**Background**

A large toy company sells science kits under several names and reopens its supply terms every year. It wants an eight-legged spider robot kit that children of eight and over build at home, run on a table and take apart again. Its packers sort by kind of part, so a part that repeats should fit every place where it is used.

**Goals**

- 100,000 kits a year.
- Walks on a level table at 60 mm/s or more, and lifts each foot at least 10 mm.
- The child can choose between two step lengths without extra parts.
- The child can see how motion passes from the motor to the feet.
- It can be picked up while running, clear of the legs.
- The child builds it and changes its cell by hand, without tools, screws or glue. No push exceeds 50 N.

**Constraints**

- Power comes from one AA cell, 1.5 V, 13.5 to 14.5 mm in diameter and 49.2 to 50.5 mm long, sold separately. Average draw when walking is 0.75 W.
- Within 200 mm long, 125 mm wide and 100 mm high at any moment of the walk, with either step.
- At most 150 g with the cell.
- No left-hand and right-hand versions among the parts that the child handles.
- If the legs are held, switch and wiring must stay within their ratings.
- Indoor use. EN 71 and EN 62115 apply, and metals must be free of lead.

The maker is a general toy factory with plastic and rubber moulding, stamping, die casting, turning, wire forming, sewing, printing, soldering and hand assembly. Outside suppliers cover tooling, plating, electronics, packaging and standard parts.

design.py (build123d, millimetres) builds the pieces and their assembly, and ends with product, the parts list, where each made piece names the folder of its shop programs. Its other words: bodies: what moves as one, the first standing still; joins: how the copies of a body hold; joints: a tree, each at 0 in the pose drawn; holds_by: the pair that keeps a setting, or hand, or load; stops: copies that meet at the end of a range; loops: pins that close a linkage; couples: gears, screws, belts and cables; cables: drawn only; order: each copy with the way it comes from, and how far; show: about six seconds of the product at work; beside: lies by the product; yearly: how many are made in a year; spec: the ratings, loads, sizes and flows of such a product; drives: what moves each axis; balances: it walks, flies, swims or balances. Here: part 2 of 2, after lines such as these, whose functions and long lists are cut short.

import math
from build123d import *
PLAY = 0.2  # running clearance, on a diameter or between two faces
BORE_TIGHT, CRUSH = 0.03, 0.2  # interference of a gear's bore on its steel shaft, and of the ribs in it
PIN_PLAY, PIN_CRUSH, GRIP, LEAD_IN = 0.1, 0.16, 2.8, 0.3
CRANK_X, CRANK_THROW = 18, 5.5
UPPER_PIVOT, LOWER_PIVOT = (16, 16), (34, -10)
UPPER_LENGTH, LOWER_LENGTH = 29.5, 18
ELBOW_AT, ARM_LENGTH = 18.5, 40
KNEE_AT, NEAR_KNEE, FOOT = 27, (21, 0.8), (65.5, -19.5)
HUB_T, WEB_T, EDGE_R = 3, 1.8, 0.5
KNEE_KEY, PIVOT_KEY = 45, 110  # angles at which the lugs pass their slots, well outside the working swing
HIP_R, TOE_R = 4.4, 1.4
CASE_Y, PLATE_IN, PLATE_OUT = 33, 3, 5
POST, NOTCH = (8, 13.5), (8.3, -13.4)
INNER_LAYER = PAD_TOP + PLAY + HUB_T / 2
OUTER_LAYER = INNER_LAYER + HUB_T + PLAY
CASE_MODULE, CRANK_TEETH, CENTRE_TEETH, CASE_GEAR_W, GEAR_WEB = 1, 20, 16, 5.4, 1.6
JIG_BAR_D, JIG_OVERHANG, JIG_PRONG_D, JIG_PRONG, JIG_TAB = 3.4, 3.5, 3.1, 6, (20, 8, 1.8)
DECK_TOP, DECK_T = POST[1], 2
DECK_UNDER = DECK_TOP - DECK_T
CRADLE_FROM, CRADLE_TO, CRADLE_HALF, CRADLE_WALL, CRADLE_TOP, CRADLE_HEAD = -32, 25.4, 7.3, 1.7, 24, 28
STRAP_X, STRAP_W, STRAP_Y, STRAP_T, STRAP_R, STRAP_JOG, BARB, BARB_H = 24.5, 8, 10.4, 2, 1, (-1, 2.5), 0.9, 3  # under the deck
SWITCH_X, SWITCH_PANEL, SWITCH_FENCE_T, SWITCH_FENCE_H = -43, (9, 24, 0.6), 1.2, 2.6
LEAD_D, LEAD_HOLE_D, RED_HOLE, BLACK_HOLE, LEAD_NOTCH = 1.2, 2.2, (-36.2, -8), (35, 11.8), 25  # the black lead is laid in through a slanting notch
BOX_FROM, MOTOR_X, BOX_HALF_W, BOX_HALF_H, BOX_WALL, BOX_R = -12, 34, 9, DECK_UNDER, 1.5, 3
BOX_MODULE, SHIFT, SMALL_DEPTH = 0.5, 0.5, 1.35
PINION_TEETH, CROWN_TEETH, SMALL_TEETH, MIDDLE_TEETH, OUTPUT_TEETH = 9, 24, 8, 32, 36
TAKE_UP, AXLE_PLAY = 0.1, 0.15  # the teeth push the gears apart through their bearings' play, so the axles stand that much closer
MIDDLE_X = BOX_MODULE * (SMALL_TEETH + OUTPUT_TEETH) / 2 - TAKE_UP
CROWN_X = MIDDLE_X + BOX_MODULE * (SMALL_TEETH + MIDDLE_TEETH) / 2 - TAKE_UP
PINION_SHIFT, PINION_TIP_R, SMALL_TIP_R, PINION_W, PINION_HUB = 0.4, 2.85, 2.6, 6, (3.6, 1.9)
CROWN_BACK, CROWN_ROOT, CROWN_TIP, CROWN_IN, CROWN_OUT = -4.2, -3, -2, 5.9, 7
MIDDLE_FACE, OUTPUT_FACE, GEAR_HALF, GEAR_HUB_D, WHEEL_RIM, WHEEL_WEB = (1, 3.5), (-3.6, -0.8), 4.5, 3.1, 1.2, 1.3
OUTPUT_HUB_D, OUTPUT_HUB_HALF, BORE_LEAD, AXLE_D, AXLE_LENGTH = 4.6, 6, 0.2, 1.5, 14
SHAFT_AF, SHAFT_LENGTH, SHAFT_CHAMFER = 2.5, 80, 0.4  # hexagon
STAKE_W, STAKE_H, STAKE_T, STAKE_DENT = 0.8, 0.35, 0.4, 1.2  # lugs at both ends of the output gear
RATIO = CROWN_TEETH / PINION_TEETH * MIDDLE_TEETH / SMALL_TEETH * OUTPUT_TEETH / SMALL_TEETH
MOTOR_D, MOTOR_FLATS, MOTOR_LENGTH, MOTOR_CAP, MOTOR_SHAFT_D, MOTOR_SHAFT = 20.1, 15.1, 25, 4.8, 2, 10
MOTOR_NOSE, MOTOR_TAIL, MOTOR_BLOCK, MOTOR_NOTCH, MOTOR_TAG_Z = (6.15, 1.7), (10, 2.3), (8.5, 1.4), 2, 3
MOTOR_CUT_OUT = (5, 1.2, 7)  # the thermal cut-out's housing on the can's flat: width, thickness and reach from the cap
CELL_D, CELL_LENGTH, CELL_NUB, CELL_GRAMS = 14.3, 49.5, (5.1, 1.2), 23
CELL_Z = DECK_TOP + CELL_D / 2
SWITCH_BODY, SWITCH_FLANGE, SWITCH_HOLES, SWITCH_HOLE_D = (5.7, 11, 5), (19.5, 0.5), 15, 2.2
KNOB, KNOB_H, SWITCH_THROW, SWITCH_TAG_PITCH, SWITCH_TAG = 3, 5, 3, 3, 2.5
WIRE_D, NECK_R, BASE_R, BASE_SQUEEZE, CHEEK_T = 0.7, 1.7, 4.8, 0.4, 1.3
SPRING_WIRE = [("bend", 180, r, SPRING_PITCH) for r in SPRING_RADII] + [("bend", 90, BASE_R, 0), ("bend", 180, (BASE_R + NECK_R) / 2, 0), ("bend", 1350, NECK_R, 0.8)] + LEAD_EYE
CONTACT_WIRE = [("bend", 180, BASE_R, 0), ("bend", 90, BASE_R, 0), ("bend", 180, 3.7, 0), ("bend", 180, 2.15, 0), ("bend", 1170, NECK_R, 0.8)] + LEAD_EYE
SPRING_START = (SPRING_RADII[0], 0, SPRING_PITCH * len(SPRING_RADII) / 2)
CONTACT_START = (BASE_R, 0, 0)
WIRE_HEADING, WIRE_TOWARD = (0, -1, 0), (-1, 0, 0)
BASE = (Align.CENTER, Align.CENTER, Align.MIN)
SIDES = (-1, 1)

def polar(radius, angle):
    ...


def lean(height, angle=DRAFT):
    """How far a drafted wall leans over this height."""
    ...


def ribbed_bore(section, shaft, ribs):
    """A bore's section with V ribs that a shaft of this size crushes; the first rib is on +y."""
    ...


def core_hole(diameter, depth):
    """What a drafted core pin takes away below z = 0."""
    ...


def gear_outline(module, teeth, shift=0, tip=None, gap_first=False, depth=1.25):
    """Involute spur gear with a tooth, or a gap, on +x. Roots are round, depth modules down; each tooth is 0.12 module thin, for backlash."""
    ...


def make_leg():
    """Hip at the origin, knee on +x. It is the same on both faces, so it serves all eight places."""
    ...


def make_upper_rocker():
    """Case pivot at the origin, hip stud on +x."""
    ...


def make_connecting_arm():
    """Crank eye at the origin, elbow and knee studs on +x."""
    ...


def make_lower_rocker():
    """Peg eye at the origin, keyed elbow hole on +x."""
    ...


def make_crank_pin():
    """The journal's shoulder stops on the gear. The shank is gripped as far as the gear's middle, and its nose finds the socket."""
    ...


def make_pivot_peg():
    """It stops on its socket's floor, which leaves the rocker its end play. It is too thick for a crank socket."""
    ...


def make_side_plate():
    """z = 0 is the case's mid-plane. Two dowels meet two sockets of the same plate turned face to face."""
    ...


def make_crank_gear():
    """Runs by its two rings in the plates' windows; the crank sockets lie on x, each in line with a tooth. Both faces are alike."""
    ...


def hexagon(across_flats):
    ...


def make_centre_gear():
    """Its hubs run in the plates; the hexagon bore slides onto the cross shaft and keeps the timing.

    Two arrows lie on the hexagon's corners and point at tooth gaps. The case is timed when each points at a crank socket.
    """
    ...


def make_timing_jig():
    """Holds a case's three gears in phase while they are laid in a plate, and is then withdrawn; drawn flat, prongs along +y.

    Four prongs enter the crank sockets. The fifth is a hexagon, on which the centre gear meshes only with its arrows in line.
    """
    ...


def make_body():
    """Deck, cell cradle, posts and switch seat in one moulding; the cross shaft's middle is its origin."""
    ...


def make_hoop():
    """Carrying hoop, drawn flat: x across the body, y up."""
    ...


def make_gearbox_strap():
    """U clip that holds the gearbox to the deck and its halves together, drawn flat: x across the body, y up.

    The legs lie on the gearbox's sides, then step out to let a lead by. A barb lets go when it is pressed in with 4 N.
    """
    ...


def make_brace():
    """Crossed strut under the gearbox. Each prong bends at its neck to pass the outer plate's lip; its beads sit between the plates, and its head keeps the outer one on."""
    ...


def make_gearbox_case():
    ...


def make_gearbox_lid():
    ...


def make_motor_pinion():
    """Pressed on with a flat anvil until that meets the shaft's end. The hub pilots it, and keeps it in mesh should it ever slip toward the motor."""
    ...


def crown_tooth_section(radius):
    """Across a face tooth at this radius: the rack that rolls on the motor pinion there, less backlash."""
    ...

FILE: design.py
def make_crown_gear():
    """Face gear for the motor pinion, with the next stage's pinion on it. The hub's back end takes the thrust, close to its boss."""
    with BuildPart() as tooth:
        loft([crown_tooth_section(CROWN_IN), crown_tooth_section(CROWN_OUT - 0.1)], ruled=True)
    with BuildPart() as gear:
        with Locations((0, 0, CROWN_BACK)):
            Cylinder(CROWN_OUT, CROWN_ROOT - CROWN_BACK, align=BASE)
        with PolarLocations(0, CROWN_TEETH, start_angle=180 / CROWN_TEETH):
            add(tooth.part)
        extrude(gear_outline(BOX_MODULE, SMALL_TEETH, SHIFT, SMALL_TIP_R, depth=SMALL_DEPTH).moved(Pos(Z=CROWN_ROOT)), MIDDLE_FACE[1] + 0.5 - CROWN_ROOT, dir=(0, 0, 1))
        with Locations((0, 0, -AXLE_PLAY)):
            Cylinder(GEAR_HUB_D / 2, 2 * GEAR_HALF)
        Hole((AXLE_D + AXLE_PLAY) / 2)
    return gear.part


def wheel(teeth, face):
    """A gearbox wheel between two heights, dished on both sides to its web."""
    dish_d, dish = BOX_MODULE * (teeth - 2.5 - 2 * SHIFT) - 2 * WHEEL_RIM, (face[1] - face[0] - WHEEL_WEB) / 2
    with BuildPart() as part:
        with BuildSketch(Plane.XY.offset(face[0])):
            add(gear_outline(BOX_MODULE, teeth, -SHIFT, gap_first=True))
        extrude(amount=face[1] - face[0])
        with Locations(Pos(Z=face[1]), Location((0, 0, face[0]), (180, 0, 0))):
            add(core_hole(dish_d, dish), mode=Mode.SUBTRACT)
    return part.part


def make_middle_gear():
    with BuildPart() as gear:
        add(wheel(MIDDLE_TEETH, MIDDLE_FACE))
        with BuildSketch(Plane.XY.offset(OUTPUT_FACE[0] - 0.5)):
            add(gear_outline(BOX_MODULE, SMALL_TEETH, SHIFT, SMALL_TIP_R, depth=SMALL_DEPTH))
        extrude(amount=sum(MIDDLE_FACE) / 2 - OUTPUT_FACE[0] + 0.5)
        Cylinder(GEAR_HUB_D / 2, 2 * GEAR_HALF)
        Hole((AXLE_D + AXLE_PLAY) / 2)
    return gear.part


def make_output_gear():
    with BuildPart() as gear:
        add(wheel(OUTPUT_TEETH, OUTPUT_FACE))
        Cylinder(OUTPUT_HUB_D / 2, 2 * OUTPUT_HUB_HALF)
        chamfer(gear.edges().group_by(Axis.Z)[0] + gear.edges().group_by(Axis.Z)[-1], BORE_LEAD)
        extrude(ribbed_bore(hexagon(SHAFT_AF - BORE_TIGHT), SHAFT_AF, 3), OUTPUT_HUB_HALF, both=True, mode=Mode.SUBTRACT)
        for mouth in (Pos(Z=-OUTPUT_HUB_HALF), Location((0, 0, OUTPUT_HUB_HALF), (180, 0, 0))):
            extrude(hexagon(SHAFT_AF + 2 * BORE_LEAD).moved(mouth), BORE_LEAD + CRUSH, taper=45, mode=Mode.SUBTRACT)
    return gear.part


def shaft_blank():
    corner, end = SHAFT_AF / math.sqrt(3), SHAFT_LENGTH / 2
    with BuildPart() as shaft:
        extrude(hexagon(SHAFT_AF), end, both=True)
        with BuildSketch(Plane.XZ):
            Polygon((0, -end), (corner - SHAFT_CHAMFER, -end), (corner + 1, 1 + SHAFT_CHAMFER - end), (corner + 1, end - SHAFT_CHAMFER - 1), (corner - SHAFT_CHAMFER, end), (0, end), align=None)
        revolve(axis=Axis.Z, mode=Mode.INTERSECT)
    return shaft.part


def make_cross_shaft():
    """Three lugs are staked up first, as the shoulder that the output gear is pressed against; three more then lock it there."""
    flat, seat, back = SHAFT_AF / 2, OUTPUT_HUB_HALF, OUTPUT_HUB_HALF + STAKE_T
    lug = [(flat, seat - BORE_LEAD), (flat + BORE_LEAD, seat), (flat + STAKE_H, seat), (flat + STAKE_H, back), (flat, back)]
    dent = [(flat - LEAD_IN, back), (flat, back), (flat, back + STAKE_DENT)]
    with BuildPart() as shaft:
        add(shaft_blank())
        for outline, mode in ((lug, Mode.ADD), (dent, Mode.SUBTRACT)):
            with BuildSketch(*[Plane.YZ.rotated((0, 0, angle)) for angle in (0, 120, 240)]):
                Polygon(*outline, align=None)
                mirror(about=Plane.XZ)
            extrude(amount=STAKE_W / 2, both=True, mode=mode)
    return shaft.part


def wire_points(start, moves):
    """Centre line of a coiled wire."""
    at, heading, toward = Vector(start), Vector(WIRE_HEADING), Vector(WIRE_TOWARD)
    points = [at]
    for kind, amount, *coil in moves:
        if kind == "turn":
            toward = toward.rotate(Axis((0, 0, 0), heading), amount)
        elif kind == "feed":
            points += [at + heading * amount * k / 2 for k in (1, 2)]
        else:
            (radius, pitch), axis, count = coil, Axis((0, 0, 0), heading.cross(toward)), round(amount / 30)
            points += [at + (toward - toward.rotate(axis, a)) * radius + axis.direction * pitch * a / 360 for a in (amount * k / count for k in range(1, count + 1))]
            heading, toward = heading.rotate(axis, amount), toward.rotate(axis, amount)
        at = points[-1]
    return points


def coiled_wire(start, moves):
    with BuildPart() as wire:
        with BuildLine():
            path = Spline(wire_points(start, moves))
        with BuildSketch(Plane(path @ 0, z_dir=path % 0)):
            Circle(WIRE_D / 2)
        sweep(path=path, is_frenet=True)
    return wire.part


def make_spring_terminal():
    """Conical spring for the cell's flat end. Its base turn lies on z = 0; neck and lead eye are below."""
    return coiled_wire(SPRING_START, SPRING_WIRE)


def make_positive_terminal():
    """Flat spiral for the cell's nub, on z = 0; neck and lead eye are below."""
    return coiled_wire(CONTACT_START, CONTACT_WIRE)


def motor_section():
    with BuildSketch() as section:
        Circle(MOTOR_D / 2)
        Rectangle(MOTOR_D + 1, MOTOR_FLATS, mode=Mode.INTERSECT)
    return section.sketch


def make_motor_can():
    with BuildPart() as can:
        extrude(motor_section(), MOTOR_CAP - MOTOR_LENGTH)
        fillet(can.edges().group_by(Axis.Z)[-1], 0.6)
        Cylinder(MOTOR_NOSE[0] / 2, MOTOR_NOSE[1], align=BASE)
        Hole((MOTOR_SHAFT_D + 0.06) / 2)
    return can.part


def make_motor_cap():
    """The motor's brush cap, with its two solder tags and thermal cut-out on +y and two notches for the can's tabs."""
    middle = MOTOR_CAP / 2 - MOTOR_LENGTH
    with BuildPart() as cap:
        extrude(motor_section().moved(Pos(Z=-MOTOR_LENGTH)), MOTOR_CAP)
        with Locations(*[(side * MOTOR_D / 2, 0, middle) for side in SIDES]):
            Box(2 * MOTOR_NOTCH, MOTOR_NOTCH, MOTOR_CAP, mode=Mode.SUBTRACT)
        with Locations((0, 0, -MOTOR_LENGTH - MOTOR_TAIL[1])):
            Cylinder(MOTOR_TAIL[0] / 2, MOTOR_TAIL[1], align=BASE)
        with Locations((0, (MOTOR_FLATS + MOTOR_BLOCK[1]) / 2, middle)):
            Box(*MOTOR_BLOCK, MOTOR_CAP)
        with Locations((0, MOTOR_FLATS / 2, middle)):
            Box(*MOTOR_CUT_OUT[:2], MOTOR_CAP / 2 + MOTOR_CUT_OUT[2], align=(Align.CENTER, Align.MIN, Align.MIN))
        with Locations(*[(side * MOTOR_TAG_Z, MOTOR_FLATS / 2 + MOTOR_BLOCK[1] + 1, middle) for side in (-1, 1)]):
            Box(0.3, 2, 2)
        Hole((MOTOR_SHAFT_D + 0.06) / 2)
    return cap.part


def make_motor_rotor():
    with BuildPart() as rotor:
        with Locations((0, 0, -MOTOR_LENGTH - 3)):
            Cylinder(MOTOR_SHAFT_D / 2, MOTOR_LENGTH + 3 + MOTOR_SHAFT, align=BASE)
        chamfer(rotor.edges().filter_by(GeomType.CIRCLE), 0.2)
    return rotor.part


def make_gear_axle():
    with BuildPart() as axle:
        Cylinder(AXLE_D / 2, AXLE_LENGTH, align=BASE)
        chamfer(axle.edges().filter_by(GeomType.CIRCLE), 0.15)
    return axle.part


def make_cell():
    with BuildPart() as cell:
        Cylinder(CELL_D / 2, CELL_LENGTH - CELL_NUB[1], align=BASE)
        chamfer(cell.edges().filter_by(GeomType.CIRCLE), 0.4)
        Cylinder(CELL_NUB[0] / 2, CELL_LENGTH, align=BASE)
    return cell.part


def make_switch_case():
    """Mounting face on z = 0, solder tags below."""
    with BuildPart() as case:
        with BuildSketch():
            Rectangle(SWITCH_BODY[0], SWITCH_FLANGE[0])
            with Locations((0, -SWITCH_HOLES / 2), (0, SWITCH_HOLES / 2)):
                Circle(SWITCH_HOLE_D / 2, mode=Mode.SUBTRACT)
        extrude(amount=-SWITCH_FLANGE[1])
        with Locations((0, 0, -SWITCH_BODY[2])):
            Box(*SWITCH_BODY, align=BASE)
        with Locations((0, 0, -SWITCH_BODY[2] - SWITCH_TAG)):
            with GridLocations(0, SWITCH_TAG_PITCH, 1, 3):
                Box(1.6, 0.4, SWITCH_TAG, align=BASE)
        with Locations((0, 0, -2)):
            Box(KNOB + PLAY / 2, KNOB + SWITCH_THROW, 2, align=BASE, mode=Mode.SUBTRACT)
    return case.part


def make_switch_knob():
    with BuildPart() as knob:
        with Locations((0, 0, -1.95)):
            Box(KNOB, KNOB, KNOB_H + 1.95, align=BASE)
        chamfer(knob.edges().group_by(Axis.Z)[-1], 0.3)
    return knob.part


def meet(a, reach_a, b, reach_b):
    """The point at these distances from a and b, on the left of the line from a to b."""
    span = (b - a).length
    along = (reach_a**2 - reach_b**2 + span**2) / (2 * span)
    way = (b - a) / span
    return a + way * along + Vector(-way.Y, way.X) * math.sqrt(reach_a**2 - along**2)


def linkage(crank):
    """A leg's pivots as (outward, up), with its crank pin so many degrees up from pointing outward."""
    lower, upper = Vector(LOWER_PIVOT), Vector(UPPER_PIVOT)
    pin = Vector(CRANK_X, 0) + Vector(polar(CRANK_THROW, math.radians(crank)))
    elbow = meet(pin, ELBOW_AT, lower, LOWER_LENGTH)
    knee = pin + (elbow - pin) * (ARM_LENGTH / ELBOW_AT)
    hip = meet(upper, UPPER_LENGTH, knee, KNEE_AT)
    way = (knee - hip) / KNEE_AT
    foot = hip + way * FOOT[0] + Vector(-way.Y, way.X) * FOOT[1]
    return {"lower": lower, "upper": upper, "pin": pin, "elbow": elbow, "knee": knee, "hip": hip, "foot": foot}


SHAFT_Z = TOE_R - linkage(180)["foot"].Y
CHASSIS = Pos(Z=SHAFT_Z)
ALONG_SHAFT = Plane((0, 0, 0), x_dir=(1, 0, 0), z_dir=(0, 1, 0)).location
ACROSS_BODY = Plane.YZ.location


class Limb:
    """One of the eight legs. side: its case; face: the way along y that its studs point; end: the way along x that it reaches."""

    def __init__(self, number, side, face, end):
        self.number, self.side, self.face, self.end = number, side, face, end
        self.crank = 180 if face == side else 0
        self.gear = 1 + (side > 0) * 2 + (end > 0)
        self.plate = 1 + (side > 0) * 2 + (face > 0)
        self.name = f"{'left' if side > 0 else 'right'} {'outer' if face == side else 'inner'} {'front' if end > 0 else 'rear'}"

    def at(self, pivot, depth):
        point = linkage(self.crank)[pivot]
        return Vector(self.end * point.X, self.side * CASE_Y + self.face * depth, SHAFT_Z + point.Y)

    def link(self, start, end, depth, facing=None):
        return Plane(self.at(start, depth), x_dir=self.at(end, depth) - self.at(start, depth), z_dir=(0, facing or self.face, 0)).location

    def peg(self, pivot, layer, tab):
        return Plane(self.at(pivot, layer + HUB_T / 2 + PLAY), x_dir=tab, z_dir=(0, self.face, 0)).location


LIMBS = [Limb(n, *where) for n, where in enumerate([(side, face, end) for side in SIDES for face in SIDES for end in SIDES], 1)]
MOTOR_PLACE = CHASSIS * Plane((MOTOR_X, 0, 0), x_dir=(0, 0, 1), z_dir=(-1, 0, 0)).location
WALL_LEAN = lean(CELL_Z - DECK_TOP - CONTACT_START[0])
SPRING_PLACE = CHASSIS * Plane((CRADLE_TO + WALL_LEAN - WIRE_D / 2, 0, CELL_Z), x_dir=(0, 0, 1), z_dir=(-1, 0, 0)).location
CONTACT_PLACE = CHASSIS * Plane((CRADLE_FROM - WALL_LEAN + WIRE_D / 2, 0, CELL_Z), x_dir=(0, 0, 1), z_dir=(1, 0, 0)).location
CELL_END = CRADLE_FROM - WALL_LEAN + WIRE_D + CELL_LENGTH

if __name__ == "__main__":
    plate, crank_gear, centre_gear, axle = make_side_plate(), make_crank_gear(), make_centre_gear(), make_gear_axle()
    leg, upper_rocker, arm, lower_rocker = make_leg(), make_upper_rocker(), make_connecting_arm(), make_lower_rocker()
    crank_pin, pivot_peg = make_crank_pin(), make_pivot_peg()
    assembly = Compound(children=[
        CHASSIS * make_body(),  # Body-1
        CHASSIS * ACROSS_BODY * make_hoop(),  # Hoop-1
        CHASSIS * Pos(X=STRAP_X) * ACROSS_BODY * make_gearbox_strap(),  # Gearbox strap-1
        CHASSIS * Pos(Z=NOTCH[1]) * make_brace(),  # Brace-1
        CHASSIS * Plane.XZ.location * make_gearbox_case(),  # Gearbox case-1
        CHASSIS * ALONG_SHAFT * make_gearbox_lid(),  # Gearbox lid-1
        MOTOR_PLACE * make_motor_can(),  # Motor can-1
        MOTOR_PLACE * make_motor_cap(),  # Motor cap-1
        MOTOR_PLACE * make_motor_rotor(),  # Motor rotor-1
        MOTOR_PLACE * Location((0, 0, MOTOR_SHAFT - PINION_W), -90) * make_motor_pinion(),  # Motor pinion-1
        CHASSIS * Pos(X=CROWN_X) * ALONG_SHAFT * make_crown_gear(),  # Crown gear-1
        CHASSIS * Pos(X=MIDDLE_X) * ALONG_SHAFT * make_middle_gear(),  # Middle gear-1
        CHASSIS * ALONG_SHAFT * make_output_gear(),  # Output gear-1
        *[CHASSIS * Pos(x, -AXLE_LENGTH / 2) * ALONG_SHAFT * axle for x in (MIDDLE_X, CROWN_X)],  # Gear axle
        CHASSIS * ALONG_SHAFT * make_cross_shaft(),  # Cross shaft-1
        CHASSIS * Pos(SWITCH_X, 0, DECK_UNDER) * make_switch_case(),  # Switch case-1
        CHASSIS * Pos(SWITCH_X, SWITCH_THROW / 2, DECK_UNDER) * make_switch_knob(),  # Switch knob-1
        SPRING_PLACE * make_spring_terminal(),  # Spring terminal-1
        CONTACT_PLACE * make_positive_terminal(),  # Positive terminal-1
        CHASSIS * Location((CELL_END, 0, CELL_Z), (0, -90, 0)) * make_cell(),  # Cell-1
        *[CHASSIS * Plane((0, side * CASE_Y, 0), x_dir=(-face, 0, 0), z_dir=(0, face, 0)).location * plate for side in SIDES for face in SIDES],  # Side plate
        *[CHASSIS * Pos(Y=side * CASE_Y) * ALONG_SHAFT * centre_gear for side in SIDES],  # Centre gear
        *[CHASSIS * Pos(end * CRANK_X, side * CASE_Y) * ALONG_SHAFT * crank_gear for side in SIDES for end in SIDES],  # Crank gear
        *[limb.link("upper", "hip", INNER_LAYER) * upper_rocker for limb in LIMBS],  # Upper rocker
        *[limb.link("pin", "knee", INNER_LAYER) * arm for limb in LIMBS],  # Connecting arm
        *[limb.link("lower", "elbow", OUTER_LAYER) * lower_rocker for limb in LIMBS],  # Lower rocker
        *[limb.link("hip", "knee", OUTER_LAYER, -limb.end) * leg for limb in LIMBS],  # Leg
        *[limb.peg("pin", INNER_LAYER, (limb.end, 0, 2)) * crank_pin for limb in LIMBS],  # Crank pin
        *[limb.peg("lower", OUTER_LAYER, (1, 0, 0)) * pivot_peg for limb in LIMBS],  # Pivot peg
        Pos(Z=JIG_BAR_D / 2) * make_timing_jig(),  # Timing jig-1
    ])

BLUE, SMOKE = "translucent #433c96 plastic", "translucent #9a9aa8 plastic"
MOTOR = "130-size brushed DC motor 1.5 V 180 mA 11000 rpm with self-resetting thermal cut-out 72 C"
SWITCH = "flanged miniature slide switch SPDT 12 V DC 2 A"
Y = [0, 1, 0]


def made(name, material, finish, **more):
    return {name: {"folder": name.lower().replace(" ", "_"), "material": material, "finish": finish, **more}}


def point(x, y, z):
    return [x, y, SHAFT_Z + z]


def hinge(name, on, moves, at, axis=Y, **more):
    return {"name": name, "type": "hinge", "on": on, "moves": moves, "at": list(at), "axis": axis, **more}


def put(copies, way, travel, **more):
    return {"put": copies if isinstance(copies, list) else [copies], "from": list(way), "travel": travel, **more}


def slope(crank, start, end):
    """Angle of the line between two pivots, up from pointing outward."""
    pivots = linkage(crank)
    way = pivots[end] - pivots[start]
    return math.degrees(math.atan2(way.Y, way.X))


def swing(limb, link, on=None):
    """How far a link rocks each way about +y in one turn of its crank, against the case or the link that it hangs on."""
    drawn, *turn = (slope(crank, *link) - (slope(crank, *on) if on else 0) for crank in (limb.crank, *range(0, 360, 5)))
    angles = [limb.end * (drawn - angle) for angle in turn]
    return [math.floor(min(angles)), math.ceil(max(angles))]


def twist(limb, pivot, angle):
    return {"at": list(limb.at(pivot, INNER_LAYER)), "axis": [0, -limb.end, 0], "angle": angle}


def limb_steps(limb):
    """Rocker and arm are twisted into the leg, the rocker onto its case stud, the lower rocker onto the elbow; then both pegs go in."""
    n, out, back = limb.number, (0, limb.face, 0), (0, -limb.face, 0)
    shin, arm_slope = slope(limb.crank, "hip", "knee"), slope(limb.crank, "pin", "knee")
    return [
        {"group": limb.name, "steps": [
            {"put": [f"Leg-{n}"]},
            put(f"Connecting arm-{n}", back, 8, turn=twist(limb, "knee", shin + 180 - KNEE_KEY - arm_slope)),
            put(f"Upper rocker-{n}", back, 8, turn=twist(limb, "hip", shin - slope(limb.crank, "upper", "hip")))]},
        put(f"@{limb.name}", out, 20, turn=twist(limb, "upper", PIVOT_KEY - slope(limb.crank, "upper", "hip"))),
        put(f"Lower rocker-{n}", out, 10, turn=twist(limb, "elbow", arm_slope - slope(limb.crank, "lower", "elbow"))),
        put([f"Pivot peg-{n}", f"Crank pin-{n}"], out, 20),
    ]


def module_steps(side):
    """A gear case with its four legs, built aside and pushed onto the shaft and posts."""
    k, name = int(side > 0), "left module" if side > 0 else "right module"
    return [
        {"group": name, "steps": [
            {"put": [f"Side plate-{2 * k + 1}"]},
            put([f"Crank gear-{2 * k + 1}", f"Crank gear-{2 * k + 2}"], Y, 20),
            put(f"Centre gear-{k + 1}", Y, 20),
            put(f"Side plate-{2 * k + 2}", Y, 20),
            *[step for limb in LIMBS if limb.side == side for step in limb_steps(limb)]]},
        put(f"@{name}", (0, side, 0), 40),
    ]


def lead(colour, *route):
    return {"d": LEAD_D, "finish": f"{colour} plastic", "through": [["frame", point(*at), list(way)] for at, way in route]}


def eye(place, start, moves):
    """Where a lead is twisted onto a terminal's eye."""
    x, y, z = (place * Pos(wire_points(start, moves)[-8])).position
    return x, y, z - SHAFT_Z


TAG_Z = DECK_UNDER - SWITCH_BODY[2] - SWITCH_TAG
TAG_X, TAG_Y = MOTOR_X + MOTOR_LENGTH - MOTOR_CAP / 2, MOTOR_FLATS / 2 + MOTOR_BLOCK[1] + 1.5
LEAD_Y = (BOX_HALF_W + STRAP_Y) / 2

product = {
    "name": "Eight-legged spider robot kit",
    "yearly": 100000,
    "pieces": {
        **made("Body", "ABS", BLUE), **made("Hoop", "ABS", BLUE), **made("Gearbox strap", "ABS", BLUE), **made("Brace", "ABS", BLUE),
        **made("Side plate", "ABS", BLUE), **made("Centre gear", "ABS", BLUE), **made("Crank gear", "ABS", BLUE),
        **made("Crank pin", "ABS", BLUE), **made("Pivot peg", "ABS", BLUE), **made("Timing jig", "ABS", BLUE),
        **made("Leg", "ABS", SMOKE), **made("Upper rocker", "ABS", SMOKE), **made("Connecting arm", "ABS", SMOKE), **made("Lower rocker", "ABS", SMOKE),
        **made("Gearbox case", "ABS", "clear"), **made("Gearbox lid", "ABS", "clear"),
        **made("Motor pinion", "PA6", "white plastic"), **made("Crown gear", "acetal (POM)", "#6cc024 plastic"),
        **made("Middle gear", "PA6", "white plastic"), **made("Output gear", "acetal (POM)", "#6cc024 plastic"),
        **made("Cross shaft", "mild steel S235", "nickel", set=True),  # unleaded, as a toy's must be
        **made("Spring terminal", "spring steel", "nickel", flexible=True), **made("Positive terminal", "spring steel", "nickel", flexible=True),
        "Gear axle": {"bought": "ISO2338 1.5x14"},
        "Cell": {"bought": "CELL AA", "finish": "#c8cace paint", "grams": CELL_GRAMS},
        "Motor can": {"bought": MOTOR, "material": "steel", "finish": "zinc steel", "grams": 14.6},
        "Motor cap": {"bought": MOTOR, "material": "PA6", "finish": "white plastic", "grams": 1.5},
        "Motor rotor": {"bought": MOTOR, "material": "steel", "finish": "steel", "grams": 0.9},
        "Switch case": {"bought": SWITCH, "material": "steel", "finish": "blackened steel", "grams": 0.8},
        "Switch knob": {"bought": SWITCH, "material": "PA6", "finish": "red plastic", "grams": 0.1},
    },
    "bodies": {
        "frame": ["Body-1"],
        "cross shaft": ["Cross shaft-1", "Output gear-1", "Centre gear-1", "Centre gear-2"],
        "middle gear": ["Middle gear-1"],
        "crown gear": ["Crown gear-1"],
        "rotor": ["Motor rotor-1", "Motor pinion-1"],
        "switch knob": ["Switch knob-1"],
        **{f"crank {g}": [f"Crank gear-{g}", *[f"Crank pin-{limb.number}" for limb in LIMBS if limb.gear == g]] for g in range(1, 5)},
        **{f"{limb.name} {piece.lower()}": [f"{piece}-{limb.number}"] for limb in LIMBS for piece in ("Upper rocker", "Connecting arm", "Lower rocker", "Leg")},
    },
    "joins": [
        ["Gearbox lid-1", "Gearbox case-1", "press"], ["Gearbox case-1", "Body-1", "press"], ["Gearbox lid-1", "Body-1", "press"], ["Gearbox strap-1", "Body-1", "snap"],
        ["Motor pinion-1", "Motor rotor-1", "press"], ["Output gear-1", "Cross shaft-1", "press"],
        ["Hoop-1", "Body-1", "press"], ["Switch case-1", "Body-1", "snap"], ["Cell-1", "Body-1", "snap"],
        ["Spring terminal-1", "Body-1", "clamp"], ["Positive terminal-1", "Body-1", "clamp"],
        ["Side plate-1", "Side plate-2", "press"], ["Side plate-3", "Side plate-4", "press"], ["Side plate-2", "Body-1", "press"], ["Side plate-3", "Body-1", "press"],
        ["Brace-1", "Side plate-1", "snap"], ["Brace-1", "Side plate-4", "snap"],
        *[[f"Crank pin-{limb.number}", f"Crank gear-{limb.gear}", "press"] for limb in LIMBS],
        *[[f"Pivot peg-{limb.number}", f"Side plate-{limb.plate}", "press"] for limb in LIMBS],
    ],
    "joints": [
        hinge("walk", "frame", "cross shaft", point(0, 0, 0)),
        hinge("middle", "frame", "middle gear", point(MIDDLE_X, 0, 0)),
        hinge("crown", "frame", "crown gear", point(CROWN_X, 0, 0)),
        hinge("motor", "frame", "rotor", point(MOTOR_X, 0, 0), [1, 0, 0]),
        {"name": "switch", "type": "slide", "on": "frame", "moves": "switch knob", "at": point(SWITCH_X, 0, DECK_UNDER), "axis": [0, -1, 0], "range": [0, SWITCH_THROW],
         "holds_by": ["Switch knob-1", "Switch case-1"]},
        *[hinge(f"crank {limb.gear}", "frame", f"crank {limb.gear}", point(limb.end * CRANK_X, limb.side * CASE_Y, 0)) for limb in LIMBS if limb.face > 0],
        *[joint for limb in LIMBS for joint in (
            hinge(f"{limb.name} crank pin", f"crank {limb.gear}", f"{limb.name} connecting arm", limb.at("pin", INNER_LAYER)),
            hinge(f"{limb.name} lower pivot", "frame", f"{limb.name} lower rocker", limb.at("lower", OUTER_LAYER), range=swing(limb, ("lower", "elbow"))),
            hinge(f"{limb.name} upper pivot", "frame", f"{limb.name} upper rocker", limb.at("upper", INNER_LAYER), range=swing(limb, ("upper", "hip"))),
            hinge(f"{limb.name} hip", f"{limb.name} upper rocker", f"{limb.name} leg", limb.at("hip", OUTER_LAYER), range=swing(limb, ("hip", "knee"), ("upper", "hip"))))],
    ],
    "stops": [{"joint": "switch", "at": at, "between": ["Switch knob-1", "Switch case-1"]} for at in (0, SWITCH_THROW)],
    "loops": [{"between": [f"{limb.name} connecting arm", f"{limb.name} {link}"], "at": list(limb.at(pivot, OUTER_LAYER)), "axis": Y}
              for limb in LIMBS for link, pivot in (("lower rocker", "elbow"), ("leg", "knee"))],
    "couples": [
        {"follows": "middle", "drive": "walk", "ratio": -OUTPUT_TEETH / SMALL_TEETH, "between": ["Middle gear-1", "Output gear-1"]},
        {"follows": "crown", "drive": "middle", "ratio": -MIDDLE_TEETH / SMALL_TEETH, "between": ["Crown gear-1", "Middle gear-1"]},
        {"follows": "motor", "drive": "crown", "ratio": CROWN_TEETH / PINION_TEETH, "between": ["Motor pinion-1", "Crown gear-1"]},
        *[{"follows": f"crank {g}", "drive": "walk", "ratio": -CENTRE_TEETH / CRANK_TEETH, "between": [f"Crank gear-{g}", f"Centre gear-{(g + 1) // 2}"]} for g in range(1, 5)],
    ],
    # Lifting the body and the pivots' friction ask 17 mN m at most, and briefly 39 with the long stride.
    "drives": [{"joint": "walk", "by": ["Motor can-1", "Motor rotor-1"], "rated": 0.0006 * RATIO * 0.7, "peak": 0.002 * RATIO * 0.7, "speed": 780, "brake": False}],
    "balances": True,
    # One rail: the AA cell, 1.5 V. The motor takes 0.18 A with the legs free, 0.5 A on average walking, 0.7 A at its rated torque and 1.9 A at stall.
    # The switch (2 A), the leads (0.2 mm2, 3 A) and the thermal cut-out in the motor's cap (3 A) bear the stall current. The cut-out opens
    # if a blocked motor is left on; there is no fuse, board or sensor.
    # Positive terminal, short red lead, switch, long red lead, motor, black lead, spring terminal.
    "cables": [
        lead("red", (eye(CONTACT_PLACE, CONTACT_START, CONTACT_WIRE), (0, -1, 0)), ((*RED_HOLE, DECK_TOP + 1), (0, 0, -1)), ((*RED_HOLE, TAG_Z + 2), (0, 0, -1)),
             ((SWITCH_X, -SWITCH_TAG_PITCH, TAG_Z), (-1, 1, 1))),
        lead("red", ((SWITCH_X, 0, TAG_Z), (1, 0, 0)), ((BOX_FROM - 4, LEAD_Y, TAG_Z), (1, 0, 0)), ((STRAP_X + STRAP_W, LEAD_Y, TAG_Z), (1, 0, 0)),
             ((TAG_X, TAG_Y, -MOTOR_TAG_Z), (1, 0, 0))),
        lead("black", ((TAG_X, TAG_Y, MOTOR_TAG_Z), (-1, 0, 0)), ((*BLACK_HOLE, DECK_UNDER - 1), (0, 0, 1)), ((*BLACK_HOLE, DECK_TOP + 1), (0, 0, 1)),
             ((42, 6, DECK_TOP + 4), (0, -1, 0)), (eye(SPRING_PLACE, SPRING_START, SPRING_WIRE), (-1, 0, 0))),
    ],
    # A case's three gears are carried into the first plate on the jig, which comes out before the second goes on. Both modules are pushed onto
    # the shaft with their arrows level and their outer crank pins inward. The jig's moves and the twisting on of the leads are left out
    "order": [
        {"group": "gearbox", "steps": [
            {"put": ["Gearbox case-1"]},
            put(["Gear axle-1", "Gear axle-2"], Y, 20),
            {"group": "output", "steps": [{"put": ["Cross shaft-1"]}, put("Output gear-1", Y, 50)]},
            put("@output", Y, 50),
            put("Crown gear-1", Y, 20),
            put("Middle gear-1", Y, 20),
            {"group": "motor", "steps": [{"put": ["Motor can-1", "Motor cap-1", "Motor rotor-1"]}, put("Motor pinion-1", (-1, 0, 0), 10)]},
            put("@motor", Y, 20),
            put("Gearbox lid-1", Y, 50)]},
        {"put": ["Body-1"]},
        put(["Switch case-1", "Switch knob-1"], (0, 0, -1), 15),
        put("@gearbox", (0, 0, -1), 20),
        put("Gearbox strap-1", (0, 0, -1), 35),
        put(["Spring terminal-1", "Positive terminal-1"], (0, 0, 1), 15),
        *module_steps(-1),
        *module_steps(1),
        put("Brace-1", (0, 0, -1), 10),
        put("Cell-1", (0, 0, 1), 20),
        put("Hoop-1", (0, 0, 1), 20),
        put("Timing jig-1", (1, 0, 0), 120),
    ],
    "beside": ["Timing jig-1"],  # it stays with the kit, to time a case again
    "show": [{"move": {"switch": SWITCH_THROW}, "seconds": 0.5}, {"move": {"walk": 1800}, "seconds": 5, "steady": True}, {"move": {"switch": 0}, "seconds": 0.5}],
    "spec": {"size": [155, 110, 87], "grams": 110 + CELL_GRAMS, "volts": 1.5, "watts": 0.75},
}
